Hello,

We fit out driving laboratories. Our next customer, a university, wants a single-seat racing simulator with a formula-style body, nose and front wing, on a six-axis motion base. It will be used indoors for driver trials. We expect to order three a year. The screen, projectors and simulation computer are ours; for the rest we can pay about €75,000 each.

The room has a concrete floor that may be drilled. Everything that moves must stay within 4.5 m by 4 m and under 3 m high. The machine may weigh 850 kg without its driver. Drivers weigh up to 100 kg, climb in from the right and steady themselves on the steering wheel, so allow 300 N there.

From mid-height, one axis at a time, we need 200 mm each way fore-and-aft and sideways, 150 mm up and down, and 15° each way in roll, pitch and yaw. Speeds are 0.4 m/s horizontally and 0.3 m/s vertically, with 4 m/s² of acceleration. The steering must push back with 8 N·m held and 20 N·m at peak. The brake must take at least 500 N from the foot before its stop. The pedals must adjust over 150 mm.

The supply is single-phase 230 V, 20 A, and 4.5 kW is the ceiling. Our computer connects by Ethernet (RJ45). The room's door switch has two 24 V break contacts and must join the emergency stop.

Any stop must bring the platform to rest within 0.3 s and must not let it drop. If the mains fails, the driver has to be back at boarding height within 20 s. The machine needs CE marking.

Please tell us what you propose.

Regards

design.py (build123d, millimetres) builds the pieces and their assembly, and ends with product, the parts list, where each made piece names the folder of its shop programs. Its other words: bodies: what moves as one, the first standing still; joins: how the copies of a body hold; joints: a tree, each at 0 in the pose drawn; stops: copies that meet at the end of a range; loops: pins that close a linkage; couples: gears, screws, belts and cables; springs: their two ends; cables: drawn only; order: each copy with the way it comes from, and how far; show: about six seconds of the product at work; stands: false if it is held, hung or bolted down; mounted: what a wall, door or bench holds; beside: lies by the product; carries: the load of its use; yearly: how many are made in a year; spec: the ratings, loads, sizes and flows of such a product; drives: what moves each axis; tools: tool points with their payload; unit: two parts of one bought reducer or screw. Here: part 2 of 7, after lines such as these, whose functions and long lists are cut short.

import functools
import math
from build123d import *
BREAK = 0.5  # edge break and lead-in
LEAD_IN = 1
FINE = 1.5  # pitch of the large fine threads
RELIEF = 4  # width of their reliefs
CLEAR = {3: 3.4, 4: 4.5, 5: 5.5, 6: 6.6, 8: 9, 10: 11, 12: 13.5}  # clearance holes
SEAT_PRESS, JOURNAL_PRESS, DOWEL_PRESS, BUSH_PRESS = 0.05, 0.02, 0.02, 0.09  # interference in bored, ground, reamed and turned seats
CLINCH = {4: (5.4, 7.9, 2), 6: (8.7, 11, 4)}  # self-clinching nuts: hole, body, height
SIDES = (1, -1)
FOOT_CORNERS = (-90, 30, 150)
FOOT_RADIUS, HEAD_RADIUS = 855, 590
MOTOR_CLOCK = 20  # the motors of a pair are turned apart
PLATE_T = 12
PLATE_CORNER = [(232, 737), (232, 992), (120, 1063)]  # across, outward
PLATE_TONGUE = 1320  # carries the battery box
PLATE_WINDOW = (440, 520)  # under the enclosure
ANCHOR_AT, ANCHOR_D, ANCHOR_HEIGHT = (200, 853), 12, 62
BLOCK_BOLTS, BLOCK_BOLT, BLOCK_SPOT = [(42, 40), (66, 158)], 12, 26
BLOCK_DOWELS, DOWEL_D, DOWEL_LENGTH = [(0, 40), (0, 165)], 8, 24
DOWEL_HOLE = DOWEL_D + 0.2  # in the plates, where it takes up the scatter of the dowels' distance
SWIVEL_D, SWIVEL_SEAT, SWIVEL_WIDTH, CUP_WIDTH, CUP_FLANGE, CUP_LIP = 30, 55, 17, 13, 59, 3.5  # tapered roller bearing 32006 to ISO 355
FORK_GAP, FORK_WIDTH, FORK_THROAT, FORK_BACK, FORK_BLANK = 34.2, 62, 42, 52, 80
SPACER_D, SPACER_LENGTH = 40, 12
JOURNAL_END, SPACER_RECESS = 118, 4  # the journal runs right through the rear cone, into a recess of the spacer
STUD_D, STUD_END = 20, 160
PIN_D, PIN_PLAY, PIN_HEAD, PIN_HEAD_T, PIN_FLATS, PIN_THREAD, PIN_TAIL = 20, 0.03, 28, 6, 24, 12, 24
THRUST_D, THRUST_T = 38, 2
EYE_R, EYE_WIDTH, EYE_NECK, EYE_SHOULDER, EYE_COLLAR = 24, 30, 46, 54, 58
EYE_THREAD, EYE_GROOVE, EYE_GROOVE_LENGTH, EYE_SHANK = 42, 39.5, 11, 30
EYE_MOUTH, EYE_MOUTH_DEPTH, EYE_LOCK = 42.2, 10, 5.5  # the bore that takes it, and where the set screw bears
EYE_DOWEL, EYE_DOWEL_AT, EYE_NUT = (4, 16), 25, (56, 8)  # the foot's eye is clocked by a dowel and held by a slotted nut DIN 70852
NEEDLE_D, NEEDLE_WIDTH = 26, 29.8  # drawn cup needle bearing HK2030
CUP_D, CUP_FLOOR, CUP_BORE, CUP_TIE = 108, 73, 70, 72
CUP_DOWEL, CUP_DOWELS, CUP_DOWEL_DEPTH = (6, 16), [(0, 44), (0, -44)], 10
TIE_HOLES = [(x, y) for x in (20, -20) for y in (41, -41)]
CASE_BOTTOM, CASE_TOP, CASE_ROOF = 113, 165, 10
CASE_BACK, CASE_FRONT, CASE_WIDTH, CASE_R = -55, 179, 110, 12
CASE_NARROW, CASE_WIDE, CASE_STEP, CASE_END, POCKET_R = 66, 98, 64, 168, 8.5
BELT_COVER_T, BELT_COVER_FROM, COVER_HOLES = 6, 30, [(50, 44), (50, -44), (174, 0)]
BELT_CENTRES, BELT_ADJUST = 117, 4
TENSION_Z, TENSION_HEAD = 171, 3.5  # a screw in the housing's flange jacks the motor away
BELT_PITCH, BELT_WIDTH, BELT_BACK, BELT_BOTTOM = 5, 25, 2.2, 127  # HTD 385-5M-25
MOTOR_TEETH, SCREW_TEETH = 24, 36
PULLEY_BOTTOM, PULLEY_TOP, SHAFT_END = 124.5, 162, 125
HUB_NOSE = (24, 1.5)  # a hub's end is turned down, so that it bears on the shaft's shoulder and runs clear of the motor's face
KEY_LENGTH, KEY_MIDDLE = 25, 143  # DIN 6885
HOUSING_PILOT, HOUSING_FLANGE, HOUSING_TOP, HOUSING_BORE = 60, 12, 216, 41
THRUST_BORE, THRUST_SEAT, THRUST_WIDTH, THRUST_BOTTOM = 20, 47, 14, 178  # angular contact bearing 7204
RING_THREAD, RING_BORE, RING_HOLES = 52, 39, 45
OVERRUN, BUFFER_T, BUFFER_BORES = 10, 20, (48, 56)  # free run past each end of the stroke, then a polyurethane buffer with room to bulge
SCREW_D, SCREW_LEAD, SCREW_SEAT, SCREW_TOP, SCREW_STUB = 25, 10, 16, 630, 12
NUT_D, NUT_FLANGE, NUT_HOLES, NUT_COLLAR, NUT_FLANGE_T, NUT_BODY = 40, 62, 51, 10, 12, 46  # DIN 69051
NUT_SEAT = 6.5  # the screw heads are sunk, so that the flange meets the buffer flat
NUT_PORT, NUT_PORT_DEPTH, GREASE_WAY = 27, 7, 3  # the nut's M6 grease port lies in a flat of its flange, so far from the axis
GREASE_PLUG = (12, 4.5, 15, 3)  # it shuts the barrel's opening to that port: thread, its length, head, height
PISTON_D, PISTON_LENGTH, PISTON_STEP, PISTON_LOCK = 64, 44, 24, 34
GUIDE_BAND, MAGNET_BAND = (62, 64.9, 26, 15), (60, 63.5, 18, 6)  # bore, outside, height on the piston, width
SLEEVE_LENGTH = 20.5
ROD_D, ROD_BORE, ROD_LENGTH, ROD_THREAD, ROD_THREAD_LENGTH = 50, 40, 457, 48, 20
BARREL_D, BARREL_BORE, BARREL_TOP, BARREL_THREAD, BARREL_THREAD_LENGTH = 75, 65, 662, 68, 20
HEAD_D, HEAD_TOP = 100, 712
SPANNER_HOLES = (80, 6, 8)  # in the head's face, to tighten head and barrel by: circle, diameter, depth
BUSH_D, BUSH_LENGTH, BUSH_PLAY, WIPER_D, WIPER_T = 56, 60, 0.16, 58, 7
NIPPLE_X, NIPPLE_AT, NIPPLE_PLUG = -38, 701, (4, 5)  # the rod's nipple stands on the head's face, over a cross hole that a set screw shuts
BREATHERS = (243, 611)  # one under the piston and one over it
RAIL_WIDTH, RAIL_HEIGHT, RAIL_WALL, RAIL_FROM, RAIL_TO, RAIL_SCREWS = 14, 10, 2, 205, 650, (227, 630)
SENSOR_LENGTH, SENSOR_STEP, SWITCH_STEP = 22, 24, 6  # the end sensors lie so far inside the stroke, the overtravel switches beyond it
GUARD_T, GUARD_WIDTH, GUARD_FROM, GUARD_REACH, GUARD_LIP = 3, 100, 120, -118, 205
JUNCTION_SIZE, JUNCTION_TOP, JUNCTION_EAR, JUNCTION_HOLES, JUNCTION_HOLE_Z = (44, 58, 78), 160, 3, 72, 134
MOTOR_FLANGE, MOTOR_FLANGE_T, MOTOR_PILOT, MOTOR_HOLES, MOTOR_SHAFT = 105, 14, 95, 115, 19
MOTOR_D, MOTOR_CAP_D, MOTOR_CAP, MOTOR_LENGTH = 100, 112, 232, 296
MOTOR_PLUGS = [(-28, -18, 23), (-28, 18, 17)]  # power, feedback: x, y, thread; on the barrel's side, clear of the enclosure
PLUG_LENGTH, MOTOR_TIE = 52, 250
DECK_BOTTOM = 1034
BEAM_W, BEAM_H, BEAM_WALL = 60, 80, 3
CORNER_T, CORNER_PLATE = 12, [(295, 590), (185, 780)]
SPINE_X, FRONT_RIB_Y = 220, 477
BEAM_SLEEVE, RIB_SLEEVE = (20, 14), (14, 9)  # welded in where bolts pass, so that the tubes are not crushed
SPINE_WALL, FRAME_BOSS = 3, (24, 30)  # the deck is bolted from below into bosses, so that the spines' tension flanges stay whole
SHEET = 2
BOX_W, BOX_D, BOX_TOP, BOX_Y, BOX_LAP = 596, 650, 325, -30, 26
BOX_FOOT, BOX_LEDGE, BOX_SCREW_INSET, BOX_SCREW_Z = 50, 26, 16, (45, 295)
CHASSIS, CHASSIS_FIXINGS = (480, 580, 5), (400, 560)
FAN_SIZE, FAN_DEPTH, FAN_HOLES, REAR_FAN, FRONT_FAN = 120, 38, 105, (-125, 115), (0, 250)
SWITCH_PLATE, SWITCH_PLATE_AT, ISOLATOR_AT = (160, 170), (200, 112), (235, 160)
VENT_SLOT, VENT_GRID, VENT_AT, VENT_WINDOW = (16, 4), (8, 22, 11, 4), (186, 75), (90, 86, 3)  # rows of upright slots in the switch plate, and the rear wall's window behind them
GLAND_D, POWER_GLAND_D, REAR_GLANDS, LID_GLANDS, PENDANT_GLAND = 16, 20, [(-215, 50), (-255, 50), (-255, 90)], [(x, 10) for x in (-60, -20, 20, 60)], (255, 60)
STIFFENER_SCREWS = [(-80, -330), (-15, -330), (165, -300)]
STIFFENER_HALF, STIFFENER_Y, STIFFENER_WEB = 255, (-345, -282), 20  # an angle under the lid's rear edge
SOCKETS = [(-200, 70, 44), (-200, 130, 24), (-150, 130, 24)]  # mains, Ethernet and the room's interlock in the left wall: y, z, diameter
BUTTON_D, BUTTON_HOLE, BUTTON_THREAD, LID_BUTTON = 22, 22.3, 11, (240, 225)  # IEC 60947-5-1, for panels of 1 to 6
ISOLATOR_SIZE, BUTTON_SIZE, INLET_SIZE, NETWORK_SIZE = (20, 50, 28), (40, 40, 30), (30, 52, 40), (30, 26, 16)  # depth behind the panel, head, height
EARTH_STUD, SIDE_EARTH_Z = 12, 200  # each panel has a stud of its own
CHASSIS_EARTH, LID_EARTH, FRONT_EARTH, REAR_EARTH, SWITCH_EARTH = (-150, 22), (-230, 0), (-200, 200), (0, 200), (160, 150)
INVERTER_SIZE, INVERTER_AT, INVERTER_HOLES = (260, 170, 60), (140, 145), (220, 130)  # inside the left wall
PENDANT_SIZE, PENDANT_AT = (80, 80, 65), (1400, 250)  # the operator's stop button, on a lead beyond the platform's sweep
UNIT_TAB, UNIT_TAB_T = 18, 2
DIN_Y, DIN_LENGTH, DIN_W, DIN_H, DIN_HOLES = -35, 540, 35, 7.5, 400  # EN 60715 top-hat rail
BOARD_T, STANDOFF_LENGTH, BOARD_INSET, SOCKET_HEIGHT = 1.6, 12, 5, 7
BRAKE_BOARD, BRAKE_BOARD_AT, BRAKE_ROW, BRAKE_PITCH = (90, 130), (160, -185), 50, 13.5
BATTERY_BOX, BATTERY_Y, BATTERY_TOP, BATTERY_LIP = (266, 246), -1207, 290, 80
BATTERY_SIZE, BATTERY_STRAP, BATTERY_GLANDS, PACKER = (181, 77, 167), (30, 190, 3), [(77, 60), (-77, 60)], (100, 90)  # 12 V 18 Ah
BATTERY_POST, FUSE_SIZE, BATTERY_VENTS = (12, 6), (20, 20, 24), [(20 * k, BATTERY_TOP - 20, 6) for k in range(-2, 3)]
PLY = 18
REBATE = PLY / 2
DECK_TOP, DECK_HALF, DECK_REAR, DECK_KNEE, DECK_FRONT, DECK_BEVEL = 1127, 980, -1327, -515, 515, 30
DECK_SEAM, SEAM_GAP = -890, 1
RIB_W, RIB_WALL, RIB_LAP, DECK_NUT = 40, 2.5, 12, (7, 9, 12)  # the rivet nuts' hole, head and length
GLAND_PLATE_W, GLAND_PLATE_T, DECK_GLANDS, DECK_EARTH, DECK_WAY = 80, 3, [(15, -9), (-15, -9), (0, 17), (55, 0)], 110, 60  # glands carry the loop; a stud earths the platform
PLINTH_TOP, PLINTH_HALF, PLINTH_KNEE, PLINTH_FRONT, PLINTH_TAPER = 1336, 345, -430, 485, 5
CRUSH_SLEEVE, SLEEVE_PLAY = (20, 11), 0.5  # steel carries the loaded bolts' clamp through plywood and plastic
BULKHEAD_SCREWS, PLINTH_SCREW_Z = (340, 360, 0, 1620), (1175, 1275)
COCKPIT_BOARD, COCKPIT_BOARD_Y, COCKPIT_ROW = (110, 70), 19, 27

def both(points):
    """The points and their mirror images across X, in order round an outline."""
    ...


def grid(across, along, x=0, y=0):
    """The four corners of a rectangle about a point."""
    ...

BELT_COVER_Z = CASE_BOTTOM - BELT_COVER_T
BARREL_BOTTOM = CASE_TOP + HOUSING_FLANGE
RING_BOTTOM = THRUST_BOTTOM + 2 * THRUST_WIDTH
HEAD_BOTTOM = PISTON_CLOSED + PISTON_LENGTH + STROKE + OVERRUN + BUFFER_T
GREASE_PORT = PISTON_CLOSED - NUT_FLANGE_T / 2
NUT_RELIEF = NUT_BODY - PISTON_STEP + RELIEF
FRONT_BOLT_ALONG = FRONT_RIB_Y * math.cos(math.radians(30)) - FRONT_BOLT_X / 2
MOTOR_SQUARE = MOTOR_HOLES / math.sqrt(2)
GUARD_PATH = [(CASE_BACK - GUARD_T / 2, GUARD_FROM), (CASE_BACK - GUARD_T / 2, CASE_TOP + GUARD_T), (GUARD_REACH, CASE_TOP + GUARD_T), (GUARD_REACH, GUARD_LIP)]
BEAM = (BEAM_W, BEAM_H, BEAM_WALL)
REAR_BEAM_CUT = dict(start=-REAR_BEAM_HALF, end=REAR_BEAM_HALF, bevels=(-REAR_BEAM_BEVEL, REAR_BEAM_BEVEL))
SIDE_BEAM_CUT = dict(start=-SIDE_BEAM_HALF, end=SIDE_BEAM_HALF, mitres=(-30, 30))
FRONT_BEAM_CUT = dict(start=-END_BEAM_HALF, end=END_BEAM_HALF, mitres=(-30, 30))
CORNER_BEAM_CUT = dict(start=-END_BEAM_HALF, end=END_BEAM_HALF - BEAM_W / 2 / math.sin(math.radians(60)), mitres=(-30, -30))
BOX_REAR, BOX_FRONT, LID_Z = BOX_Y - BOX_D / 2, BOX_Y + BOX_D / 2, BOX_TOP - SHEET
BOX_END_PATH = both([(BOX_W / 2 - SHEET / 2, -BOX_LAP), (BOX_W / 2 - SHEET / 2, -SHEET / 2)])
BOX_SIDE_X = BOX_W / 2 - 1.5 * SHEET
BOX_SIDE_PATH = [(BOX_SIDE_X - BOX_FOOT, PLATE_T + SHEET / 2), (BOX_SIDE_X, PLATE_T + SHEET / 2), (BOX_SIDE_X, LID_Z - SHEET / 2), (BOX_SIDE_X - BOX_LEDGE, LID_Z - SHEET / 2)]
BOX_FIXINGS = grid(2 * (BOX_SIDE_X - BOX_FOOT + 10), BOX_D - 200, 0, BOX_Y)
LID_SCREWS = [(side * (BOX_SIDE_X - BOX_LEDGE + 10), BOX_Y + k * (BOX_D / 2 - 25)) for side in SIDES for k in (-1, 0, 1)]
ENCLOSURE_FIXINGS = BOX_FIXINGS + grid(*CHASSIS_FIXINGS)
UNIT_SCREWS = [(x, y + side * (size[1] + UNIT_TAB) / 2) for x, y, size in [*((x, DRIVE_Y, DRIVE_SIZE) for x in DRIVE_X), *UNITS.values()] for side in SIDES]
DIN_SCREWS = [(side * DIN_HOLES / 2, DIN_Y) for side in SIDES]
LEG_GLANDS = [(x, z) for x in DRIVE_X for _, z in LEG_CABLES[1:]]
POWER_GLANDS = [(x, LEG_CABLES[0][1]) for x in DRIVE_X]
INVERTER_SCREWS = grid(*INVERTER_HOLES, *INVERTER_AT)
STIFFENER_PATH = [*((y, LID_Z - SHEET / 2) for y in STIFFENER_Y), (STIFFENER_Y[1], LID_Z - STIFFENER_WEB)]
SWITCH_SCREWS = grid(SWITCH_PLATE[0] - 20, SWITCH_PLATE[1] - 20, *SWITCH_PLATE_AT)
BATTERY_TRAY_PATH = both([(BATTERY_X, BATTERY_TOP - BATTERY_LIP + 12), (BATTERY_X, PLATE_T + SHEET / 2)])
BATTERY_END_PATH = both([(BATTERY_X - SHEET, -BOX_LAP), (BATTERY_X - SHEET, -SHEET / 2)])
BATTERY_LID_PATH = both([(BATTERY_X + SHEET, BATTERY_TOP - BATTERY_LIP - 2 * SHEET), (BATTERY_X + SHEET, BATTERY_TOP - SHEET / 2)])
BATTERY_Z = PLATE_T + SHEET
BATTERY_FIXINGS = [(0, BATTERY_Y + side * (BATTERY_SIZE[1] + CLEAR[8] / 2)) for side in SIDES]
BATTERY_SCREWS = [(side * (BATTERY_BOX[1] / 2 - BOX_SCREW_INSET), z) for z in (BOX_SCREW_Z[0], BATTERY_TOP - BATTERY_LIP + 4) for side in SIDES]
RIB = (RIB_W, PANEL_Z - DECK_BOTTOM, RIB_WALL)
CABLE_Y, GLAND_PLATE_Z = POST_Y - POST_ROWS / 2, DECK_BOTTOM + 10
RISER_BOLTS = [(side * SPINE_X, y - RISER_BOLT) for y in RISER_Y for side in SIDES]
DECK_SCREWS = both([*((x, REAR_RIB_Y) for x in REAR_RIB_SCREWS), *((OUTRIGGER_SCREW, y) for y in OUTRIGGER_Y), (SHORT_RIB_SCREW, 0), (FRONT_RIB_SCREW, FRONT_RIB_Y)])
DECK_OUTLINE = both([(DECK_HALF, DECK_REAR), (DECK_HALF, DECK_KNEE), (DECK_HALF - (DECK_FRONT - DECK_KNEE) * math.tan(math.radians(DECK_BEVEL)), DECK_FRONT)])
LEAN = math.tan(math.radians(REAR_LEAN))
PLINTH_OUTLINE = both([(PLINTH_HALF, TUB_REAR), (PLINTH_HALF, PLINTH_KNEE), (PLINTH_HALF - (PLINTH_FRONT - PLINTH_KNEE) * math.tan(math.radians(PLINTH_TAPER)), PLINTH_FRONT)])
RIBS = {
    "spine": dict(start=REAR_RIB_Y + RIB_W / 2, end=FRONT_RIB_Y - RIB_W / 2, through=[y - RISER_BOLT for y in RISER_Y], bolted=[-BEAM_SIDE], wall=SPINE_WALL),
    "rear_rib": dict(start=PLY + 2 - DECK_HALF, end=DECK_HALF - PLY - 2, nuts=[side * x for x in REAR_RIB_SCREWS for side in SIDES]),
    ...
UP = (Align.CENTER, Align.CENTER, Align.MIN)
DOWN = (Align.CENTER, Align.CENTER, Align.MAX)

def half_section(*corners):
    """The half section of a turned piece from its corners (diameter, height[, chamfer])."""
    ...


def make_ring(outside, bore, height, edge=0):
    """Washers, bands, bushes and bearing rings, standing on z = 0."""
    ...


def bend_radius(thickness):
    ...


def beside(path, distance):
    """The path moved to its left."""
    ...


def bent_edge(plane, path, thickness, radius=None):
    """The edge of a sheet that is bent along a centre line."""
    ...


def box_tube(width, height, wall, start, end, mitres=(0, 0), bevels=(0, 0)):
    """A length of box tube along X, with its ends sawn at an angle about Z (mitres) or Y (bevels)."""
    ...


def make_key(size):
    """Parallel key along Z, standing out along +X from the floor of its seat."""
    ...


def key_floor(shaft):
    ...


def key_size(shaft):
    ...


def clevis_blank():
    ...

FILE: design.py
def make_clevis():
    with BuildPart() as clevis:
        add(clevis_blank())
        with BuildSketch(Plane.XZ):
            Circle(EYE_R)
            Rectangle(2 * EYE_R, STUD_END, align=(Align.CENTER, Align.MAX))
        extrude(amount=FORK_WIDTH / 2, both=True, mode=Mode.INTERSECT)
        with Locations((0, 0, -FORK_THROAT)):
            Box(FORK_BLANK, FORK_GAP, FORK_BLANK, align=UP, mode=Mode.SUBTRACT)
        with Locations(Plane.XZ):
            Hole(PIN_D / 2)
    return clevis.part


def make_swivel_spacer():
    recess, bore = SWIVEL_D + 0.5, STUD_D + 0.5
    with BuildPart() as spacer:
        revolve(half_section((recess, 0, BREAK), (SPACER_D, 0, BREAK), (SPACER_D, SPACER_LENGTH, BREAK), (bore, SPACER_LENGTH, BREAK), (bore, SPACER_RECESS),
                             (recess, SPACER_RECESS)), Axis.Z)
    return spacer.part


def pin_blank():
    """Its head bears on z = 0."""
    shank, grip = PIN_D - PIN_PLAY, 2 - FORK_WIDTH
    with BuildPart() as pin:
        revolve(half_section((0, PIN_HEAD_T), (PIN_HEAD, PIN_HEAD_T, LEAD_IN), (PIN_HEAD, 0), (shank - 1, 0), (shank - 1, -2), (shank, -2), (shank, grip, LEAD_IN),
                             (PIN_THREAD, grip), (PIN_THREAD, grip - PIN_TAIL, 1.3), (0, grip - PIN_TAIL)), Axis.Z)
    return pin.part


def make_joint_pin():
    """A spanner holds it by two flats while its nut is turned."""
    with BuildPart() as pin:
        add(pin_blank())
        with GridLocations(0, PIN_FLATS + PIN_HEAD, 1, 2):
            Box(PIN_HEAD, PIN_HEAD, PIN_HEAD_T, align=UP, mode=Mode.SUBTRACT)
    return pin.part


def make_thrust_washer():
    return make_ring(THRUST_D, PIN_D + 0.2, THRUST_T)


def eye_blank():
    groove, end = EYE_SHOULDER + EYE_GROOVE_LENGTH, EYE_SHOULDER + EYE_SHANK
    with BuildPart() as blank:
        revolve(half_section((0, -EYE_R), (EYE_COLLAR, -EYE_R), (EYE_COLLAR, EYE_SHOULDER, LEAD_IN), (EYE_GROOVE, EYE_SHOULDER), (EYE_GROOVE, groove),
                             (EYE_THREAD, groove), (EYE_THREAD, end, FINE), (0, end)), Axis.Z)
    return blank.part


def make_eye():
    with BuildPart() as eye:
        with BuildSketch(Plane.XZ):
            Circle(EYE_R)
            Rectangle(2 * EYE_R, EYE_NECK, align=(Align.CENTER, Align.MIN))
        extrude(amount=EYE_WIDTH / 2, both=True)
        add(eye_blank().split(Plane.XY.offset(EYE_NECK)))
        with Locations(Plane.XZ):
            Hole((NEEDLE_D - SEAT_PRESS) / 2)
        with Locations((0, EYE_DOWEL_AT)):
            Hole((EYE_DOWEL[0] - DOWEL_PRESS) / 2)
    return eye.part


# ---------------------------------------------------------------- legs

def foot_cup_blank():
    with BuildPart() as blank:
        revolve(half_section((EYE_MOUTH, EYE_SHOULDER, BREAK), (CUP_D, EYE_SHOULDER, 1.5), (CUP_D, CASE_BOTTOM, BREAK), (CUP_BORE, CASE_BOTTOM, BREAK), (CUP_BORE, CUP_FLOOR),
                             (EYE_MOUTH, CUP_FLOOR)), Axis.Z)
    return blank.part


def make_foot_cup():
    """It has a hole for the eye's dowel in a right-hand leg, and one for a left-hand leg."""
    with BuildPart() as cup:
        add(foot_cup_blank())
        with Locations(*TIE_HOLES):
            Hole(CLEAR[8] / 2, CASE_BOTTOM + 1)
        with PolarLocations(EYE_DOWEL_AT, 2, 90 - MOTOR_CLOCK, 2 * MOTOR_CLOCK, endpoint=True):
            Hole((EYE_DOWEL[0] + 0.1) / 2, CASE_BOTTOM)
        with Locations(*[(x, y, CASE_BOTTOM) for x, y in CUP_DOWELS]):
            Hole((CUP_DOWEL[0] - DOWEL_PRESS) / 2, CUP_DOWEL_DEPTH)
    return cup.part


def case_outline(z):
    with BuildSketch(Plane.XY.offset(z)) as outline:
        with Locations(((CASE_BACK + CASE_FRONT) / 2, 0)):
            RectangleRounded(CASE_FRONT - CASE_BACK, CASE_WIDTH, CASE_R)
    return outline.sketch


def make_belt_cover():
    """It lies beside the foot cup: the belt is inspected and tensioned with the leg in place, and changed on the bench."""
    with BuildPart() as cover:
        extrude(case_outline(BELT_COVER_Z), BELT_COVER_T)
        split(bisect_by=Plane.YZ.offset(BELT_COVER_FROM))
        Hole(CUP_D / 2 + BREAK, CASE_TOP)
        with Locations(*COVER_HOLES):
            Hole(CLEAR[5] / 2, CASE_TOP)
    return cover.part


def make_belt_case():
    with BuildPart() as case:
        extrude(case_outline(CASE_BOTTOM), CASE_TOP - CASE_BOTTOM)
        with BuildSketch(Plane.XY.offset(CASE_BOTTOM)):
            half = [(-CASE_NARROW / 2, CASE_NARROW / 2), (CASE_STEP, CASE_NARROW / 2), (CASE_STEP, CASE_WIDE / 2), (CASE_END, CASE_WIDE / 2)]
            Polygon(*[(x, -y) for x, y in half], *half[::-1], align=None)
            fillet(vertices().filter_by(lambda v: abs(v.X - CASE_STEP) > 1 or abs(v.Y) > CASE_NARROW / 2 + 1), POCKET_R)
        extrude(amount=CASE_TOP - CASE_ROOF - CASE_BOTTOM, mode=Mode.SUBTRACT)
        with BuildSketch(Plane.XY.offset(CASE_TOP)):
            Circle(HOUSING_PILOT / 2)
            with Locations((BELT_CENTRES, 0)):  # the motor slides to tension the belt
                SlotCenterToCenter(BELT_ADJUST, MOTOR_PILOT + 0.2)
                with GridLocations(MOTOR_SQUARE, MOTOR_SQUARE, 2, 2):
                    SlotCenterToCenter(BELT_ADJUST, CLEAR[8])
        extrude(amount=-CASE_ROOF, mode=Mode.SUBTRACT)
        with Locations(*TIE_HOLES):
            Hole(CLEAR[8] / 2, CASE_TOP + 1)
        with Locations(*[(x, y, CASE_BOTTOM) for x, y in COVER_HOLES]):
            Cylinder(5 / 2, 13, align=UP, mode=Mode.SUBTRACT)
        with Locations(*[(x, y, CASE_BOTTOM) for x, y in CUP_DOWELS]):
            Cylinder((CUP_DOWEL[0] + 0.1) / 2, CUP_DOWEL_DEPTH, align=UP, mode=Mode.SUBTRACT)
        with Locations(*[Plane((CASE_BACK, side * JUNCTION_HOLES / 2, JUNCTION_HOLE_Z), z_dir=(1, 0, 0)) for side in SIDES]):
            Cylinder(5 / 2, 13, align=UP, mode=Mode.SUBTRACT)
    return case.part


def housing_blank():
    pilot, root, spigot = CASE_TOP - 4, BARREL_THREAD - 1.6 * FINE, BARREL_BORE - 0.1
    thread_end = BARREL_BOTTOM + BARREL_THREAD_LENGTH - 1
    with BuildPart() as blank:
        revolve(half_section((HOUSING_BORE, pilot, BREAK), (HOUSING_PILOT - 0.05, pilot, LEAD_IN), (HOUSING_PILOT - 0.05, CASE_TOP), (CUP_D, CASE_TOP, BREAK),
                             (CUP_D, BARREL_BOTTOM, LEAD_IN), (root, BARREL_BOTTOM), (root, BARREL_BOTTOM + RELIEF), (BARREL_THREAD, BARREL_BOTTOM + RELIEF),
                             (BARREL_THREAD, thread_end - FINE), (spigot, thread_end), (spigot, HOUSING_TOP, LEAD_IN), (RING_THREAD, HOUSING_TOP),
                             (RING_THREAD, RING_BOTTOM + RELIEF - 1), (RING_THREAD + 0.5, RING_BOTTOM + RELIEF - 1), (RING_THREAD + 0.5, RING_BOTTOM - 1),
                             (THRUST_SEAT, RING_BOTTOM - 1, BREAK), (THRUST_SEAT, THRUST_BOTTOM), (HOUSING_BORE, THRUST_BOTTOM)), Axis.Z)
    return blank.part


def make_bearing_housing():
    with BuildPart() as housing:
        add(housing_blank())
        with Locations(*TIE_HOLES):
            Hole(8 / 2, HOUSING_TOP)
        with Locations(Plane((CUP_D / 2, 0, TENSION_Z), z_dir=(1, 0, 0))):
            Hole(5 / 2, 16)
    return housing.part


def make_clamp_ring():
    with BuildPart() as ring:
        add(make_ring(RING_THREAD, RING_BORE, HOUSING_TOP - RING_BOTTOM, LEAD_IN))
        with PolarLocations(RING_HOLES / 2, 2, 90):  # for a pin spanner
            Hole(3 / 2)
    return ring.part


def make_lower_buffer():
    return make_ring(BARREL_BORE + BUSH_PRESS, BUFFER_BORES[0], BUFFER_T)


def make_upper_buffer():
    return make_ring(BARREL_BORE + BUSH_PRESS, BUFFER_BORES[1], BUFFER_T)


def make_ball_screw():
    """Bought with its ends machined: pulley seat, M20 x 1, bearing journal, ball track and a stub for the sleeve."""
    with BuildPart() as screw:
        revolve(half_section((6, SHAFT_END), (SCREW_SEAT, SHAFT_END, BREAK), (SCREW_SEAT, PULLEY_TOP), (THRUST_BORE, PULLEY_TOP), (THRUST_BORE, RING_BOTTOM),
                             (SCREW_D, RING_BOTTOM), (SCREW_D, SCREW_TOP), (SCREW_STUB, SCREW_TOP), (SCREW_STUB, SCREW_TOP + 20, BREAK), (6, SCREW_TOP + 20),
                             (6, SCREW_TOP + 4), (0, SCREW_TOP + 4), (0, SHAFT_END + 16), (6, SHAFT_END + 16)), Axis.Z)
        with Locations((key_floor(SCREW_SEAT), 0, KEY_MIDDLE)):
            add(make_key(key_size(SCREW_SEAT)), mode=Mode.SUBTRACT)
    return screw.part


def make_ball_nut():
    """The face of its flange that meets the piston lies on z = 0."""
    bore, collar = SCREW_D + 0.2, -NUT_FLANGE_T - NUT_COLLAR
    with BuildPart() as nut:
        revolve(half_section((bore, collar), (NUT_D, collar), (NUT_D, -NUT_FLANGE_T), (NUT_FLANGE, -NUT_FLANGE_T), (NUT_FLANGE, 0), (NUT_D, 0), (NUT_D, NUT_BODY, LEAD_IN),
                             (bore, NUT_BODY)), Axis.Z)
        with Locations(Plane((0, 0, -NUT_FLANGE_T), z_dir=(0, 0, -1))), PolarLocations(NUT_HOLES / 2, 4, 45):
            CounterBoreHole(CLEAR[5] / 2, 9.5 / 2, NUT_FLANGE_T - NUT_SEAT)
        split(bisect_by=nut_port(), keep=Keep.BOTTOM)
        with Locations(nut_port()):
            CounterBoreHole(GREASE_WAY / 2, 6 / 2, NUT_PORT_DEPTH, NUT_PORT)
    return nut.part


def nut_port():
    return Plane((0, -NUT_PORT, -NUT_FLANGE_T / 2), x_dir=(1, 0, 0), z_dir=(0, -1, 0))


def make_nut_nipple():
    """Funnel type, for a pointed nozzle; its hexagon stands on z = 0."""
    with BuildPart() as nipple:
        Cylinder(6 / 2, 5, align=DOWN)
        with BuildSketch():
            RegularPolygon(7 / 2, 6, major_radius=False)
        extrude(amount=3)
        with Locations((0, 0, 3)):
            Cone(1, 2.5, 1.5, align=DOWN, mode=Mode.SUBTRACT)
    return nipple.part


def make_grease_plug():
    d, length, head, height = GREASE_PLUG
    with BuildPart() as plug:
        revolve(half_section((0, -length), (d, -length, BREAK), (d, 0), (head, 0), (head, height, BREAK), (0, height)), Axis.Z)
        with BuildSketch(Plane.XY.offset(height)):
            RegularPolygon(d / 4, 6, major_radius=False)
        extrude(amount=-length, mode=Mode.SUBTRACT)
    return plug.part


def make_locknut(bore, outside, height):
    with BuildPart() as nut:
        revolve(half_section((bore, 0), (outside, 0), (outside, height - 1.5), (outside - 5, height), (bore, height)), Axis.Z)
        with PolarLocations(outside / 2, 4):
            Box(4, 4, 2 * height, mode=Mode.SUBTRACT)
    return nut.part


def piston_blank():
    bore = NUT_D + 0.1
    grooves = [corner for d, _, z, width in (MAGNET_BAND, GUIDE_BAND) for corner in ((PISTON_D, z), (d, z), (d, z + width), (PISTON_D, z + width))]
    with BuildPart() as blank:
        revolve(half_section((bore, 0, LEAD_IN), (PISTON_D, 0, BREAK), *grooves, (PISTON_D, PISTON_LENGTH, BREAK), (ROD_THREAD, PISTON_LENGTH),
                             (ROD_THREAD, PISTON_STEP + RELIEF), (ROD_THREAD + 0.5, PISTON_STEP + RELIEF), (ROD_THREAD + 0.5, PISTON_STEP), (bore, PISTON_STEP)), Axis.Z)
    return blank.part


def make_piston():
    with BuildPart() as piston:
        add(piston_blank())
        with PolarLocations(NUT_HOLES / 2, 4, 45):
            Cylinder(5 / 2, 16, align=UP, mode=Mode.SUBTRACT)
        with Locations(Plane.YZ), Locations((0, PISTON_LOCK)):  # a set screw under the guide band locks the rod
            Cylinder(6 / 2, PISTON_D, align=UP, mode=Mode.SUBTRACT)
    return piston.part


def make_screw_sleeve():
    with BuildPart() as sleeve:
        add(make_ring(ROD_BORE - 0.4, SCREW_STUB + 0.1, SLEEVE_LENGTH, BREAK))
        with PolarLocations(ROD_BORE * 3 / 8, 3, 90):  # air passes through
            Hole(4 / 2)
    return sleeve.part


def rod_blank():
    root, mouth, thread_end = ROD_THREAD - 1.6 * FINE, ROD_LENGTH - EYE_MOUTH_DEPTH, ROD_LENGTH - EYE_SHANK - 1
    with BuildPart() as blank:
        revolve(half_section((NUT_D + 0.5, 0, BREAK), (ROD_THREAD, 0, LEAD_IN), (ROD_THREAD, ROD_THREAD_LENGTH), (root, ROD_THREAD_LENGTH), (root, ROD_THREAD_LENGTH + RELIEF),
                             (ROD_D, ROD_THREAD_LENGTH + RELIEF), (ROD_D, ROD_LENGTH, LEAD_IN), (EYE_MOUTH, ROD_LENGTH, BREAK), (EYE_MOUTH, mouth), (EYE_THREAD, mouth),
                             (EYE_THREAD, thread_end), (EYE_THREAD + 0.5, thread_end), (EYE_THREAD + 0.5, thread_end - RELIEF), (ROD_BORE, thread_end - RELIEF),
                             (ROD_BORE, NUT_RELIEF + LEAD_IN), (NUT_D + 0.5, NUT_RELIEF)), Axis.Z)
    return blank.part


def make_rod():
    with BuildPart() as rod:
        add(rod_blank())
        with Locations(Plane.YZ), Locations((0, ROD_LENGTH - EYE_LOCK)):
            Hole(4 / 2)
        with Locations(Plane.YZ), Locations((0, ROD_THREAD_LENGTH + RELIEF / 2)):  # vents the bore to the upper breather
            Hole(3 / 2)
    return rod.part


def barrel_blank():
    ends = [[(BARREL_THREAD, z), (BARREL_THREAD, z + way * BARREL_THREAD_LENGTH), (BARREL_THREAD + 0.5, z + way * BARREL_THREAD_LENGTH),
             (BARREL_THREAD + 0.5, z + way * (BARREL_THREAD_LENGTH + RELIEF)), (BARREL_BORE, z + way * (BARREL_THREAD_LENGTH + RELIEF))]
            for z, way in ((BARREL_TOP, -1), (BARREL_BOTTOM, 1))]
    with BuildPart() as blank:
        revolve(half_section((BARREL_D, BARREL_BOTTOM, BREAK), (BARREL_D, BARREL_TOP, BREAK), *ends[0], *ends[1][::-1]), Axis.Z)
    return blank.part


def make_barrel():
    """With all six legs closed, the ball nut's nipple stands behind the plugged opening, and is greased through it."""
    with BuildPart() as barrel:
        add(barrel_blank())
        with Locations(Plane.YZ), Locations(*[(0, z) for z in RAIL_SCREWS]):
            Cylinder(4 / 2, BARREL_D, align=DOWN, mode=Mode.SUBTRACT)
        with Locations(Plane.XZ), Locations(*[(0, z) for z in BREATHERS]):
            Cylinder(5 / 2, BARREL_D, align=DOWN, mode=Mode.SUBTRACT)
        with Locations(Plane.XZ), Locations((0, GREASE_PORT)):
            Cylinder(GREASE_PLUG[0] / 2, BARREL_D, align=UP, mode=Mode.SUBTRACT)
    return barrel.part


def head_blank():
    root, spigot, thread_start = BARREL_THREAD - 1.6 * FINE, BARREL_BORE - 0.1, BARREL_TOP - BARREL_THREAD_LENGTH + 1
    with BuildPart() as blank:
        revolve(half_section((BUSH_D, HEAD_BOTTOM, BREAK), (spigot, HEAD_BOTTOM, BREAK), (spigot, thread_start), (BARREL_THREAD, thread_start + FINE),
                             (BARREL_THREAD, BARREL_TOP - RELIEF), (root, BARREL_TOP - RELIEF), (root, BARREL_TOP), (HEAD_D, BARREL_TOP, 1.5), (HEAD_D, HEAD_TOP, 3),
                             (WIPER_D, HEAD_TOP, BREAK), (WIPER_D, HEAD_TOP - WIPER_T), (ROD_D + 2, HEAD_TOP - WIPER_T), (ROD_D + 2, HEAD_BOTTOM + BUSH_LENGTH),
                             (BUSH_D, HEAD_BOTTOM + BUSH_LENGTH)), Axis.Z)
    return blank.part


def make_barrel_head():
    with BuildPart() as head:
        add(head_blank())
        with Locations(Plane((-HEAD_D / 2, 0, NIPPLE_AT), z_dir=(1, 0, 0))):
            Cylinder(NIPPLE_PLUG[0] / 2, NIPPLE_PLUG[1] + 1.7, align=UP, mode=Mode.SUBTRACT)
            Cylinder(GREASE_WAY / 2, HEAD_D / 2, align=UP, mode=Mode.SUBTRACT)
        with Locations((NIPPLE_X, 0, HEAD_TOP)):
            CounterBoreHole(GREASE_WAY / 2, 6 / 2, NUT_PORT_DEPTH, HEAD_TOP - NIPPLE_AT + 2)
        with Locations((0, 0, HEAD_TOP)), PolarLocations(SPANNER_HOLES[0] / 2, 2, 90):
            Hole(SPANNER_HOLES[1] / 2, SPANNER_HOLES[2])
    return head.part


def make_rod_bush():
    """Pressing it in closes its bore by about half the play."""
    return make_ring(BUSH_D + BUSH_PRESS, ROD_D + BUSH_PLAY, BUSH_LENGTH, BREAK)


def make_fitting(thread, length, flats, height, ball):
    """A grease nipple or a breather, its hexagon standing on z = 0."""
    with BuildPart() as fitting:
        Cylinder(thread / 2, length, align=DOWN)
        with BuildSketch():
            RegularPolygon(flats / 2, 6, major_radius=False)
        extrude(amount=3)
        Cylinder(ball / 2, height, align=UP)
        chamfer(edges().sort_by(Axis.Z)[-1], 1.5)
    return fitting.part


def pulley_radius(teeth):
    return teeth * BELT_PITCH / (2 * math.pi) - 0.57


def make_pulley(teeth, bore, flanged):
    radius, low, high = pulley_radius(teeth), BELT_BOTTOM - 1, BELT_BOTTOM + BELT_WIDTH + 1
    with BuildPart() as pulley:
        with BuildSketch(Plane.XY.offset(low)):
            Circle(radius)
            with PolarLocations(radius - 0.55, teeth):
                Circle(1.6, mode=Mode.SUBTRACT)
        extrude(amount=high - low)
        with Locations((0, 0, PULLEY_BOTTOM)):
            Cylinder(bore / 2 + 6, PULLEY_TOP - HUB_NOSE[1] - PULLEY_BOTTOM, align=UP)
            Cylinder(HUB_NOSE[0] / 2, PULLEY_TOP - PULLEY_BOTTOM, align=UP)
        if flanged:
            with Locations((0, 0, PULLEY_BOTTOM), (0, 0, high)):
                Cylinder(radius + 3.5, low - PULLEY_BOTTOM, align=UP)
        with BuildSketch(Plane.XY.offset(PULLEY_BOTTOM)):
            Circle(bore / 2)
            Rectangle(keyway_top(bore), key_size(bore), align=(Align.MIN, Align.CENTER))
        extrude(amount=PULLEY_TOP - PULLEY_BOTTOM, mode=Mode.SUBTRACT)
    return pulley.part


def make_belt():
    large, small = pulley_radius(SCREW_TEETH), pulley_radius(MOTOR_TEETH)
    wrap = math.acos((large - small) / BELT_CENTRES)
    with BuildPart() as belt:
        with BuildSketch(Plane.XY.offset(BELT_BOTTOM)):
            for back, mode in ((BELT_BACK, Mode.ADD), (0, Mode.SUBTRACT)):
                touch = lambda x, r, side: (x + (r + back) * math.cos(wrap), side * (r + back) * math.sin(wrap))
                with BuildLine():
                    ThreePointArc(touch(0, large, 1), (-large - back, 0), touch(0, large, -1))
                    ThreePointArc(touch(BELT_CENTRES, small, 1), (BELT_CENTRES + small + back, 0), touch(BELT_CENTRES, small, -1))
                    for side in SIDES:
                        Line(touch(0, large, side), touch(BELT_CENTRES, small, side))
                make_face(mode=mode)
        extrude(amount=BELT_WIDTH)
    return belt.part


def make_motor():
    """Housing with stator, brake and resolver; its flange face lies on z = 0."""
    with BuildPart() as motor:
        with BuildSketch():
            RectangleRounded(MOTOR_FLANGE, MOTOR_FLANGE, CASE_R)
            with GridLocations(MOTOR_SQUARE, MOTOR_SQUARE, 2, 2):
                Circle(8 / 2, mode=Mode.SUBTRACT)
        extrude(amount=MOTOR_FLANGE_T)
        pilot = PULLEY_TOP - CASE_TOP
        revolve(half_section((0, pilot), (MOTOR_PILOT, pilot, BREAK), (MOTOR_PILOT, MOTOR_FLANGE_T), (MOTOR_D, MOTOR_FLANGE_T), (MOTOR_D, MOTOR_CAP - 22),
                             (MOTOR_CAP_D - 4, MOTOR_CAP - 22), (MOTOR_CAP_D - 4, MOTOR_CAP), (MOTOR_CAP_D, MOTOR_CAP), (MOTOR_CAP_D, MOTOR_LENGTH, 3), (0, MOTOR_LENGTH)),
                Axis.Z)
        with Locations((0, 0, MOTOR_FLANGE_T)), PolarLocations(MOTOR_D / 2 + 1, 4):  # tie rods
            Cylinder(3, MOTOR_CAP - MOTOR_FLANGE_T, align=UP)
        with Locations((0, 0, MOTOR_TIE + 12)), PolarLocations(MOTOR_CAP_D / 2, 16):  # ribs of the end cap
            Box(8, 9, MOTOR_LENGTH, align=UP, mode=Mode.SUBTRACT)
        for x, y, d in MOTOR_PLUGS:  # sockets
            with Locations((x, y, MOTOR_LENGTH)):
                Cylinder(d / 2, 14, align=UP)
        with Locations((0, 0, pilot)):
            Cylinder(MOTOR_SHAFT / 2 + 3.1, MOTOR_CAP, align=UP, mode=Mode.SUBTRACT)
    return motor.part


def make_motor_shaft():
    end, shoulder = SHAFT_END - CASE_TOP, PULLEY_TOP - CASE_TOP
    with BuildPart() as shaft:
        revolve(half_section((6, end), (MOTOR_SHAFT, end, BREAK), (MOTOR_SHAFT, shoulder), (MOTOR_SHAFT + 6, shoulder), (MOTOR_SHAFT + 6, shoulder + MOTOR_CAP - 0.2),
                             (0, shoulder + MOTOR_CAP - 0.2), (0, end + 16), (6, end + 16)), Axis.Z)
        with Locations((key_floor(MOTOR_SHAFT), 0, KEY_MIDDLE - CASE_TOP)):
            add(make_key(key_size(MOTOR_SHAFT)), mode=Mode.SUBTRACT)
    return shaft.part


def make_plug(d):
    """Keyed circular plug with its coupling nut, on a socket of d."""
    with BuildPart() as plug:
        revolve(half_section((d, 0), (d + 5, 0, BREAK), (d + 5, 18, LEAD_IN), (d, 18), (d, 38), (d - 5, PLUG_LENGTH), (0, PLUG_LENGTH), (0, 14), (d, 14)), Axis.Z)
    return plug.part


def make_sensor_rail():
    """A channel along Z, its back on x = 0 and open toward +X."""
    with BuildPart() as rail:
        with BuildSketch(Plane.XY.offset(RAIL_FROM)):
            Rectangle(RAIL_HEIGHT, RAIL_WIDTH, align=(Align.MIN, Align.CENTER))
            with Locations((RAIL_WALL, 0)):
                Rectangle(RAIL_HEIGHT, RAIL_WIDTH - 2 * RAIL_WALL, align=(Align.MIN, Align.CENTER), mode=Mode.SUBTRACT)
        extrude(amount=RAIL_TO - RAIL_FROM)
        with Locations(Plane.YZ), Locations(*[(0, z) for z in RAIL_SCREWS]):
            Hole(CLEAR[4] / 2)
    return rail.part


def make_stroke_sensor():
    with BuildPart() as sensor:
        Box(RAIL_HEIGHT - RAIL_WALL - 1, RAIL_WIDTH - 2 * RAIL_WALL, SENSOR_LENGTH, align=(Align.MIN, Align.CENTER, Align.CENTER))
    return sensor.part


def make_guard():
    with BuildPart() as guard:
        extrude(bent_edge(Plane.XZ, GUARD_PATH, GUARD_T), GUARD_WIDTH / 2, both=True)
        with Locations(*[Plane((CASE_BACK, side * JUNCTION_HOLES / 2, JUNCTION_HOLE_Z), z_dir=(1, 0, 0)) for side in SIDES]):
            Hole(CLEAR[5] / 2, 2 * GUARD_T)
    return guard.part


def make_junction_box():
    """Its back lies on x = 0, and it stands out toward -X."""
    deep, wide, high = JUNCTION_SIZE
    with BuildPart() as box:
        with BuildSketch(Plane.YZ):
            with Locations((0, JUNCTION_TOP - high / 2)):
                RectangleRounded(wide, high, 5)
        extrude(amount=-deep)
        with BuildSketch(Plane.YZ):
            with Locations((0, JUNCTION_HOLE_Z)):
                SlotCenterToCenter(JUNCTION_HOLES, 14)
                with GridLocations(JUNCTION_HOLES, 0, 2, 1):
                    Circle(CLEAR[5] / 2, mode=Mode.SUBTRACT)
        extrude(amount=-JUNCTION_EAR)
    return box.part


def make_junction_lid():
    deep, wide, high = JUNCTION_SIZE
    with BuildPart() as lid:
        with BuildSketch(Plane.YZ.offset(-deep)):
            with Locations((0, JUNCTION_TOP - high / 2)):
                RectangleRounded(wide - 8, high - 8, 3)
        extrude(amount=-2)
    return lid.part


# ---------------------------------------------------------------- floor plate and upper frame

def at_corner(angle, across, outward):
    """A place in plan, given across and outward at one of the corners."""
    point = Vector(across, outward).rotate(Axis.Z, angle - 90)
    return point.X, point.Y


def floor_holes():
    """Tapped and reamed holes of the floor plate: x, y, diameter."""
    holes = [(*at_corner(a, x, FOOT_RADIUS + y), d) for a in FOOT_CORNERS for places, d in ((both(BLOCK_BOLTS), BLOCK_BOLT), (BLOCK_DOWELS, DOWEL_HOLE)) for x, y in places]
    return holes + [(x, y, d) for places, d in ((ENCLOSURE_FIXINGS, 5), (BATTERY_FIXINGS, 8)) for x, y in places]


def make_floor_plate():
    with BuildPart() as plate:
        with BuildSketch():
            Polygon(*[at_corner(a, x, y) for a in FOOT_CORNERS for x, y in both(PLATE_CORNER)], align=None)
            Rectangle(2 * PLATE_CORNER[-1][0], PLATE_TONGUE, align=(Align.CENTER, Align.MAX))
            fillet(vertices(), 15)
            RectangleRounded(*PLATE_WINDOW, 40, mode=Mode.SUBTRACT)
            with Locations(*[at_corner(a, x, y) for a in FOOT_CORNERS for x, y in both([ANCHOR_AT])]):
                Circle(ANCHOR_D / 2 + 1, mode=Mode.SUBTRACT)
            for x, y, d in floor_holes():
                with Locations((x, y)):
                    Circle(d / 2, mode=Mode.SUBTRACT)
        extrude(amount=PLATE_T)
    return plate.part

def make_corner_plate():
    with BuildPart() as plate:
        with BuildSketch():
            Polygon(*both(CORNER_PLATE), align=None)
            fillet(vertices(), 5)
            for places, d in ((both(BLOCK_BOLTS), BLOCK_BOLT), (BLOCK_DOWELS, DOWEL_HOLE)):
                with Locations(*[(x, HEAD_RADIUS + y) for x, y in places]):
                    Circle(d / 2, mode=Mode.SUBTRACT)
        extrude(amount=CORNER_T)
    return plate.part


def make_rear_beam():
    with BuildPart() as beam:
        add(box_tube(*BEAM, **REAR_BEAM_CUT))
        with GridLocations(2 * SPINE_X, 0, 2, 1):
            Hole(BEAM_SLEEVE[0] / 2)
    return beam.part


def make_side_beam():
    with BuildPart() as beam:
        add(box_tube(*BEAM, **SIDE_BEAM_CUT))
        with Locations((-FRONT_BOLT_ALONG, 0)):
            Hole(BEAM_SLEEVE[0] / 2)
    return beam.part


def make_front_beam():
    return box_tube(*BEAM, **FRONT_BEAM_CUT)


def make_corner_beam():
    return box_tube(*BEAM, **CORNER_BEAM_CUT)


def make_beam_sleeve():
    return make_ring(*BEAM_SLEEVE, BEAM_H)


def make_beam_cap():
    with BuildPart() as cap:
        with BuildSketch():
            RectangleRounded(BEAM_H + 4, BEAM_W - BEAM_WALL, BEAM_WALL)
        extrude(amount=BEAM_WALL)
    return cap.part


# ---------------------------------------------------------------- enclosure and battery box

def cut_holes(plane, *holes):
    """Round cutters (u, v, diameter), to be extruded through a panel."""
    with BuildSketch(plane) as cutters:
        for u, v, d in holes:
            with Locations((u, v)):
                Circle(d / 2)
    return cutters.sketch


def sized(places, d):
    return [(*place, d) for place in places]


def fan_holes(x, z):
    return [(x, z, FAN_SIZE - 6), *sized(grid(FAN_HOLES, FAN_HOLES, x, z), CLEAR[4])]


def end_wall(holes):
    """Its outer face lies on y = 0 and looks toward +Y."""
    with BuildPart() as wall:
        extrude(bent_edge(Plane.XY.offset(PLATE_T), BOX_END_PATH, SHEET), LID_Z - PLATE_T, dir=(0, 0, 1))
        extrude(cut_holes(Plane.YZ, *[(-BOX_SCREW_INSET, z, CLEAR[4]) for z in BOX_SCREW_Z]), BOX_W, both=True, mode=Mode.SUBTRACT)
        extrude(cut_holes(Plane.XZ, *holes), SHEET, mode=Mode.SUBTRACT)
    return wall.part


def make_front_wall():
    return end_wall([*fan_holes(*FRONT_FAN), (*FRONT_EARTH, 5), *sized(POWER_GLANDS, POWER_GLAND_D), *sized([*LEG_GLANDS, PENDANT_GLAND], GLAND_D)])


def make_rear_wall():
    holes = [*fan_holes(*REAR_FAN), *sized(SWITCH_SCREWS, CLINCH[4][0]), (*ISOLATOR_AT, 70), (*REAR_EARTH, 5), (*SWITCH_EARTH, 24), *sized(REAR_GLANDS, GLAND_D)]
    with BuildPart() as wall:
        add(end_wall([(-x, z, d) for x, z, d in holes]))
        with BuildSketch(Plane.XZ):
            with Locations((-VENT_AT[0], VENT_AT[1])):
                RectangleRounded(*VENT_WINDOW)
        extrude(amount=SHEET, mode=Mode.SUBTRACT)
    return wall.part


def side_wall(holes=()):
    with BuildPart() as wall:
        extrude(bent_edge(Plane.XZ, BOX_SIDE_PATH, SHEET), BOX_D / 2 - 3 * SHEET, both=True)
        extrude(cut_holes(Plane.YZ.offset(BOX_SIDE_X), *[(side * (BOX_D / 2 - BOX_SCREW_INSET), z, CLINCH[4][0]) for side in SIDES for z in BOX_SCREW_Z], (0, SIDE_EARTH_Z, 5),
                          *holes), SHEET, both=True, mode=Mode.SUBTRACT)
        for z, places, d in ((PLATE_T, BOX_FIXINGS, CLEAR[5]), (LID_Z - SHEET, LID_SCREWS, CLINCH[4][0])):
            extrude(cut_holes(Plane.XY.offset(z), *[(x, y - BOX_Y, d) for x, y in places if x > 0]), SHEET, mode=Mode.SUBTRACT)
    return wall.part


def make_right_wall():
    return side_wall()


def make_left_wall():
    return side_wall([(BOX_Y - y, z, d) for y, z, d in SOCKETS + sized(INVERTER_SCREWS, CLEAR[4])])


def panel(width, length, thickness, holes=(), radius=3, at=(0, 0)):
    with BuildPart() as plate:
        with BuildSketch():
            with Locations(at):
                RectangleRounded(width, length, radius) if radius else Rectangle(width, length)
        extrude(amount=thickness)
        if holes:
            extrude(cut_holes(Plane.XY, *holes), thickness, mode=Mode.SUBTRACT)
    return plate.part


def make_enclosure_lid():
    holes = [*sized(LID_SCREWS + STIFFENER_SCREWS, CLEAR[4]), *sized(LID_GLANDS, GLAND_D), (*LID_BUTTON, BUTTON_HOLE), (*LID_EARTH, 5)]
    return panel(BOX_W, BOX_D, SHEET, holes, 5, (0, BOX_Y))


def make_lid_stiffener():
    with BuildPart() as stiffener:
        extrude(bent_edge(Plane.YZ, STIFFENER_PATH, SHEET), STIFFENER_HALF, both=True)
        extrude(cut_holes(Plane.XY.offset(LID_Z), *sized(STIFFENER_SCREWS, CLINCH[4][0])), -SHEET, mode=Mode.SUBTRACT)
    return stiffener.part


def board_holes(size, x=0, y=0):
    return grid(size[0] - 2 * BOARD_INSET, size[1] - 2 * BOARD_INSET, x, y)


def make_chassis():
    return panel(*CHASSIS, [*sized(grid(*CHASSIS_FIXINGS), CLEAR[5]), *sized([*UNIT_SCREWS, *DIN_SCREWS, CHASSIS_EARTH], 5),
                            *sized(board_holes(BRAKE_BOARD, *BRAKE_BOARD_AT), 3)])


def make_switch_plate():
    with BuildPart() as plate:
        add(panel(*SWITCH_PLATE, SHEET, [*sized(SWITCH_SCREWS, CLEAR[4]), (*ISOLATOR_AT, BUTTON_HOLE), (*SWITCH_EARTH, 5)], 4, SWITCH_PLATE_AT))
        with BuildSketch():
            with Locations(VENT_AT), GridLocations(*VENT_GRID):
                SlotOverall(*VENT_SLOT, rotation=90)
        extrude(amount=SHEET, mode=Mode.SUBTRACT)
    return plate.part


def make_brake_board():
    return panel(*BRAKE_BOARD, BOARD_T, sized(board_holes(BRAKE_BOARD), 3.2), 0)


def make_cockpit_board():
    return panel(*COCKPIT_BOARD, BOARD_T, sized(board_holes(COCKPIT_BOARD), 3.2), 0)


def make_unit(width, depth, height):
    """A drive, supply, resistor or filter on two fixing tabs, with a ribbed flank."""
    with BuildPart() as unit:
        Box(width, depth, height, align=UP)
        with Locations((width / 2, 0, UNIT_TAB)), GridLocations(0, depth / 8, 1, 7):
            Box(width / 4, depth / 16, height, align=UP, mode=Mode.SUBTRACT)
        Box(min(width, 60), depth + 2 * UNIT_TAB, UNIT_TAB_T, align=UP)
        with GridLocations(0, depth + UNIT_TAB, 1, 2):
            Hole(CLEAR[5] / 2)
    return unit.part


def make_din_rail():
    with BuildPart() as rail:
        with BuildSketch(Plane.YZ):
            Polygon(*both([(13.5, 0), (13.5, DIN_H - 1), (DIN_W / 2, DIN_H - 1), (DIN_W / 2, DIN_H), (12.5, DIN_H), (12.5, 1)]), align=None)
        extrude(amount=DIN_LENGTH / 2, both=True)
        with GridLocations(DIN_HOLES, 0, 2, 1):
            Hole(CLEAR[5] / 2)
    return rail.part


def make_din_unit(width, height):
    """Switchgear that clips over the rail, whose top lies on z = 0; the terminals are on its shoulders."""
    with BuildPart() as unit:
        with BuildSketch(Plane.YZ):
            Polygon(*both([(DIN_W / 2, 0), (DIN_W / 2, -4), (45, -4), (45, height - 15), (24, height - 15), (24, height)]), align=None)
        extrude(amount=width / 2, both=True)
    return unit.part


def make_fan():
    with BuildPart() as fan:
        with BuildSketch():
            RectangleRounded(FAN_SIZE, FAN_SIZE, 6)
            Circle(FAN_SIZE / 2 - 3, mode=Mode.SUBTRACT)
            Circle(FAN_SIZE / 5)
            with PolarLocations(FAN_SIZE / 3, 5):
                Rectangle(FAN_SIZE / 3 - 4, 4)
            with GridLocations(FAN_HOLES, FAN_HOLES, 2, 2):
                Circle(4 / 2, mode=Mode.SUBTRACT)
        extrude(amount=FAN_DEPTH)
    return fan.part


def make_fan_guard():
    with BuildPart() as guard:
        with BuildSketch():
            for radius in range(FAN_SIZE // 2, 0, -10):
                Circle(radius)
                Circle(radius - 2.5, mode=Mode.SUBTRACT)
            with PolarLocations(0, 2, 45, 180):
                SlotCenterToCenter(FAN_HOLES * math.sqrt(2), 9)
            with GridLocations(FAN_HOLES, FAN_HOLES, 2, 2):
                Circle(CLEAR[4] / 2, mode=Mode.SUBTRACT)
        extrude(amount=SHEET)
    return guard.part


def make_inverter():
    """Its back lies on z = 0; its face is ribbed."""
    length, height, depth = INVERTER_SIZE
    with BuildPart() as inverter:
        Box(*INVERTER_SIZE, align=UP)
        with Locations((0, 0, depth)), GridLocations(length / 8, 0, 7, 1):
            Box(length / 16, height, depth / 4, mode=Mode.SUBTRACT)
        with GridLocations(*INVERTER_HOLES, 2, 2):
            Cylinder(4 / 2, 8, align=UP, mode=Mode.SUBTRACT)
    return inverter.part


def make_pendant():
    with BuildPart() as pendant:
        Box(*PENDANT_SIZE, align=UP)
        fillet(edges().filter_by(Axis.Z), 8)
        with Locations((0, 0, PENDANT_SIZE[2])):
            add(make_panel_part(BUTTON_D, *BUTTON_SIZE))
    return pendant.part


def make_gland(d):
    bore = d - 5.5
    with BuildPart() as gland:
        revolve(half_section((bore, -8), (d, -8), (d, 0), (d + 5, 0), (d + 5, 20), (d, 25), (bore, 25)), Axis.Z)
    return gland.part


def make_panel_part(thread, behind, head, height):
    """A socket or switch that goes through a panel whose face lies on z = 0."""
    with BuildPart() as part:
        revolve(half_section((0, -behind), (thread, -behind, LEAD_IN), (thread, 0), (thread + 8, 0), (thread + 8, 5), (thread, 5), (thread, height / 2), (head, height / 2),
                             (head, height, height / 5), (0, height)), Axis.Z)
    return part.part


def make_stop_button():
    """Behind its short thread lies the slimmer case of the contacts."""
    behind = BUTTON_SIZE[0]
    with BuildPart() as button:
        add(make_panel_part(BUTTON_D, BUTTON_THREAD, *BUTTON_SIZE[1:]))
        Cylinder(BUTTON_D / 2 - LEAD_IN, behind, align=DOWN)
    return button.part


def make_clip_on_block(size, socket, depth):
    """A switch's contact block, or a fuse on a battery's post; the socket opens on z = 0."""
    with BuildPart() as block:
        Box(*size, align=UP)
        Cylinder(socket / 2, depth, align=UP, mode=Mode.SUBTRACT)
    return block.part


def make_panel_nut(thread):
    with BuildPart() as nut:
        with BuildSketch():
            RegularPolygon(thread / 2 + 3, 6, major_radius=False)
            Circle(thread / 2, mode=Mode.SUBTRACT)
        extrude(amount=4)
    return nut.part


def make_battery_tray():
    with BuildPart() as tray:
        extrude(bent_edge(Plane.XZ, BATTERY_TRAY_PATH, SHEET), BATTERY_BOX[1] / 2, both=True)
        extrude(cut_holes(Plane.YZ, *sized(BATTERY_SCREWS, CLEAR[4])), BATTERY_BOX[0], both=True, mode=Mode.SUBTRACT)
        extrude(cut_holes(Plane.YZ, *sized(BATTERY_GLANDS, GLAND_D)), -BATTERY_BOX[0], mode=Mode.SUBTRACT)
        extrude(cut_holes(Plane.XY, *[(x, y - BATTERY_Y, CLEAR[8]) for x, y in BATTERY_FIXINGS]), BATTERY_Z, mode=Mode.SUBTRACT)
    return tray.part


def make_battery_end():
    low = BATTERY_Z + bend_radius(SHEET)
    with BuildPart() as end:
        extrude(bent_edge(Plane.XY.offset(low), BATTERY_END_PATH, SHEET), BATTERY_TOP - SHEET - BREAK - low, dir=(0, 0, 1))
        extrude(cut_holes(Plane.YZ, *[(-BOX_SCREW_INSET, z, CLINCH[4][0]) for y, z in BATTERY_SCREWS if y > 0]), BATTERY_BOX[0], both=True, mode=Mode.SUBTRACT)
    return end.part


def make_battery_lid():
    with BuildPart() as lid:
        extrude(bent_edge(Plane.XZ, BATTERY_LID_PATH, SHEET), BATTERY_BOX[1] / 2, both=True)
        extrude(cut_holes(Plane.YZ, *sized(BATTERY_SCREWS[2:], CLEAR[4])), BATTERY_BOX[0], both=True, mode=Mode.SUBTRACT)
        extrude(cut_holes(Plane.YZ, *BATTERY_VENTS), -BATTERY_BOX[0], mode=Mode.SUBTRACT)
    return lid.part


def make_battery_strap():
    return panel(*BATTERY_STRAP, [(x, y - BATTERY_Y, CLEAR[8]) for x, y in BATTERY_FIXINGS])


def make_battery_packer():
    return panel(*PACKER, BATTERY_BOX[0] / 2 - SHEET - BATTERY_SIZE[0] / 2, radius=0)


def make_battery():
    with BuildPart() as battery:
        Box(*BATTERY_SIZE, align=UP)
        chamfer(edges().group_by(Axis.Z)[-1], 3)
        with Locations((0, 0, BATTERY_SIZE[2])), GridLocations(BATTERY_SIZE[0] - 30, 0, 2, 1):  # posts
            Cylinder(BATTERY_POST[0] / 2, BATTERY_POST[1], align=UP)
    return battery.part


# ---------------------------------------------------------------- deck, plinth and steps

def rib(start, end, nuts=(), through=(), bolted=(), wall=RIB_WALL):
    """A deck rib along X: rivet nuts for the panels in its top, sleeves for M8 right through, and bosses for M12 in its floor."""
    with BuildPart() as tube:
        add(box_tube(*RIB[:2], wall, start, end))
        for x in nuts:
            with Locations((x, 0, RIB[1] / 2)):
                CounterSinkHole(DECK_NUT[0] / 2, DECK_NUT[1] / 2, 2 * wall, 90)
        for x in through:
            with Locations((x, 0)):
                Hole(RIB_SLEEVE[0] / 2)
        for x in bolted:
            with Locations((x, 0)):
                Cylinder(FRAME_BOSS[0] / 2, RIB[1], align=DOWN, mode=Mode.SUBTRACT)
    return tube.part


def make_spine():
    return rib(**RIBS["spine"])


def make_rear_rib():
    return rib(**RIBS["rear_rib"])


def make_front_rib():
    return rib(**RIBS["front_rib"])


def make_outrigger():
    return rib(**RIBS["outrigger"])


def make_short_outrigger():
    return rib(**RIBS["short_outrigger"])


def make_cross_rib():
    return rib(**RIBS["cross_rib"])


def make_rib_sleeve():
    """It reaches up through the deck, so that the riser is clamped on steel."""
    return make_ring(*RIB_SLEEVE, DECK_TOP - DECK_BOTTOM)


def make_frame_boss():
    return make_ring(FRAME_BOSS[0], 12, FRAME_BOSS[1])


def make_gland_plate():
    return panel(2 * SPINE_X - RIB_W, GLAND_PLATE_W, GLAND_PLATE_T, [*sized(DECK_GLANDS, GLAND_D), (DECK_EARTH, 0, 5)])


def inset(outline, distance):
    return beside([outline[-1], *outline, outline[0]], distance)[1:-1]


def deck_panel(start, end):
    within = lambda places: [(x, y) for x, y in places if start < y < end]
    with BuildPart() as deck:
        with BuildSketch():
            Polygon(*inset(DECK_OUTLINE, REBATE), align=None)
            with Locations((0, (start + end) / 2)):
                Rectangle(2 * DECK_HALF, end - start - SEAM_GAP, mode=Mode.INTERSECT)
        extrude(amount=PLY)
        extrude(cut_holes(Plane.XY, *sized(within(RISER_BOLTS), RIB_SLEEVE[0] + 2 * SLEEVE_PLAY), *sized(within([(0, CABLE_Y)]), DECK_WAY)), PLY, mode=Mode.SUBTRACT)
        with Locations(*[(x, y, PLY) for x, y in within(DECK_SCREWS)]):
            CounterSinkHole(CLEAR[5] / 2, 2.24 * 5 / 2, PLY, 90)
    return deck.part


def make_rear_deck():
    return deck_panel(DECK_REAR, DECK_SEAM)


def make_middle_deck():
    return deck_panel(DECK_SEAM, DECK_KNEE)


def make_front_deck():
    return deck_panel(DECK_KNEE, DECK_FRONT)


def edge_of(outline, k):
    """Length and the two mitres of the board that stands on the k-th edge of an outline."""
    before, a, b, after = (Vector(outline[(k + n) % len(outline)]) for n in (-1, 0, 1, 2))
    return (b - a).length, (a - before).get_angle(b - a) / 2, (b - a).get_angle(after - b) / 2


def rebated_board(length, start, end, height):
    """It runs along X with its outer face on y = 0; a panel lies in the rebate along its top."""
    with BuildPart() as board:
        with BuildSketch():
            Polygon((0, 0), (length, 0), (length - PLY * math.tan(math.radians(end)), PLY), (PLY * math.tan(math.radians(start)), PLY), align=None)
        extrude(amount=height)
        with Locations((0, PLY, height)):
            Box(length, REBATE, PLY, align=(Align.MIN, Align.MAX, Align.MAX), mode=Mode.SUBTRACT)
    return board.part


def skirt_sizes(k):
    return (*edge_of(DECK_OUTLINE, k), DECK_TOP - DECK_BOTTOM)


def plinth_wall_sizes(k):
    length, start, end = edge_of(PLINTH_OUTLINE, k)
    return length, start * (k != 0), end * (k != 4), PLINTH_TOP - DECK_TOP  # square against the rear plate


def make_skirt(k):
    return rebated_board(*skirt_sizes(k))


def plinth_wall_end(k):
    """The leaning rear end of a side wall, looking into the wood; its X runs up it."""
    way = 1 if k == 0 else -1
    return Plane((plinth_wall_sizes(k)[0] * (k == 4), PLY / 2, 0), x_dir=(way * LEAN, 0, 1), z_dir=(way, 0, -LEAN))


def plinth_pilots(k):
    return [plinth_wall_end(k).location * Pos(z - DECK_TOP, 0, 0) for z in PLINTH_SCREW_Z]
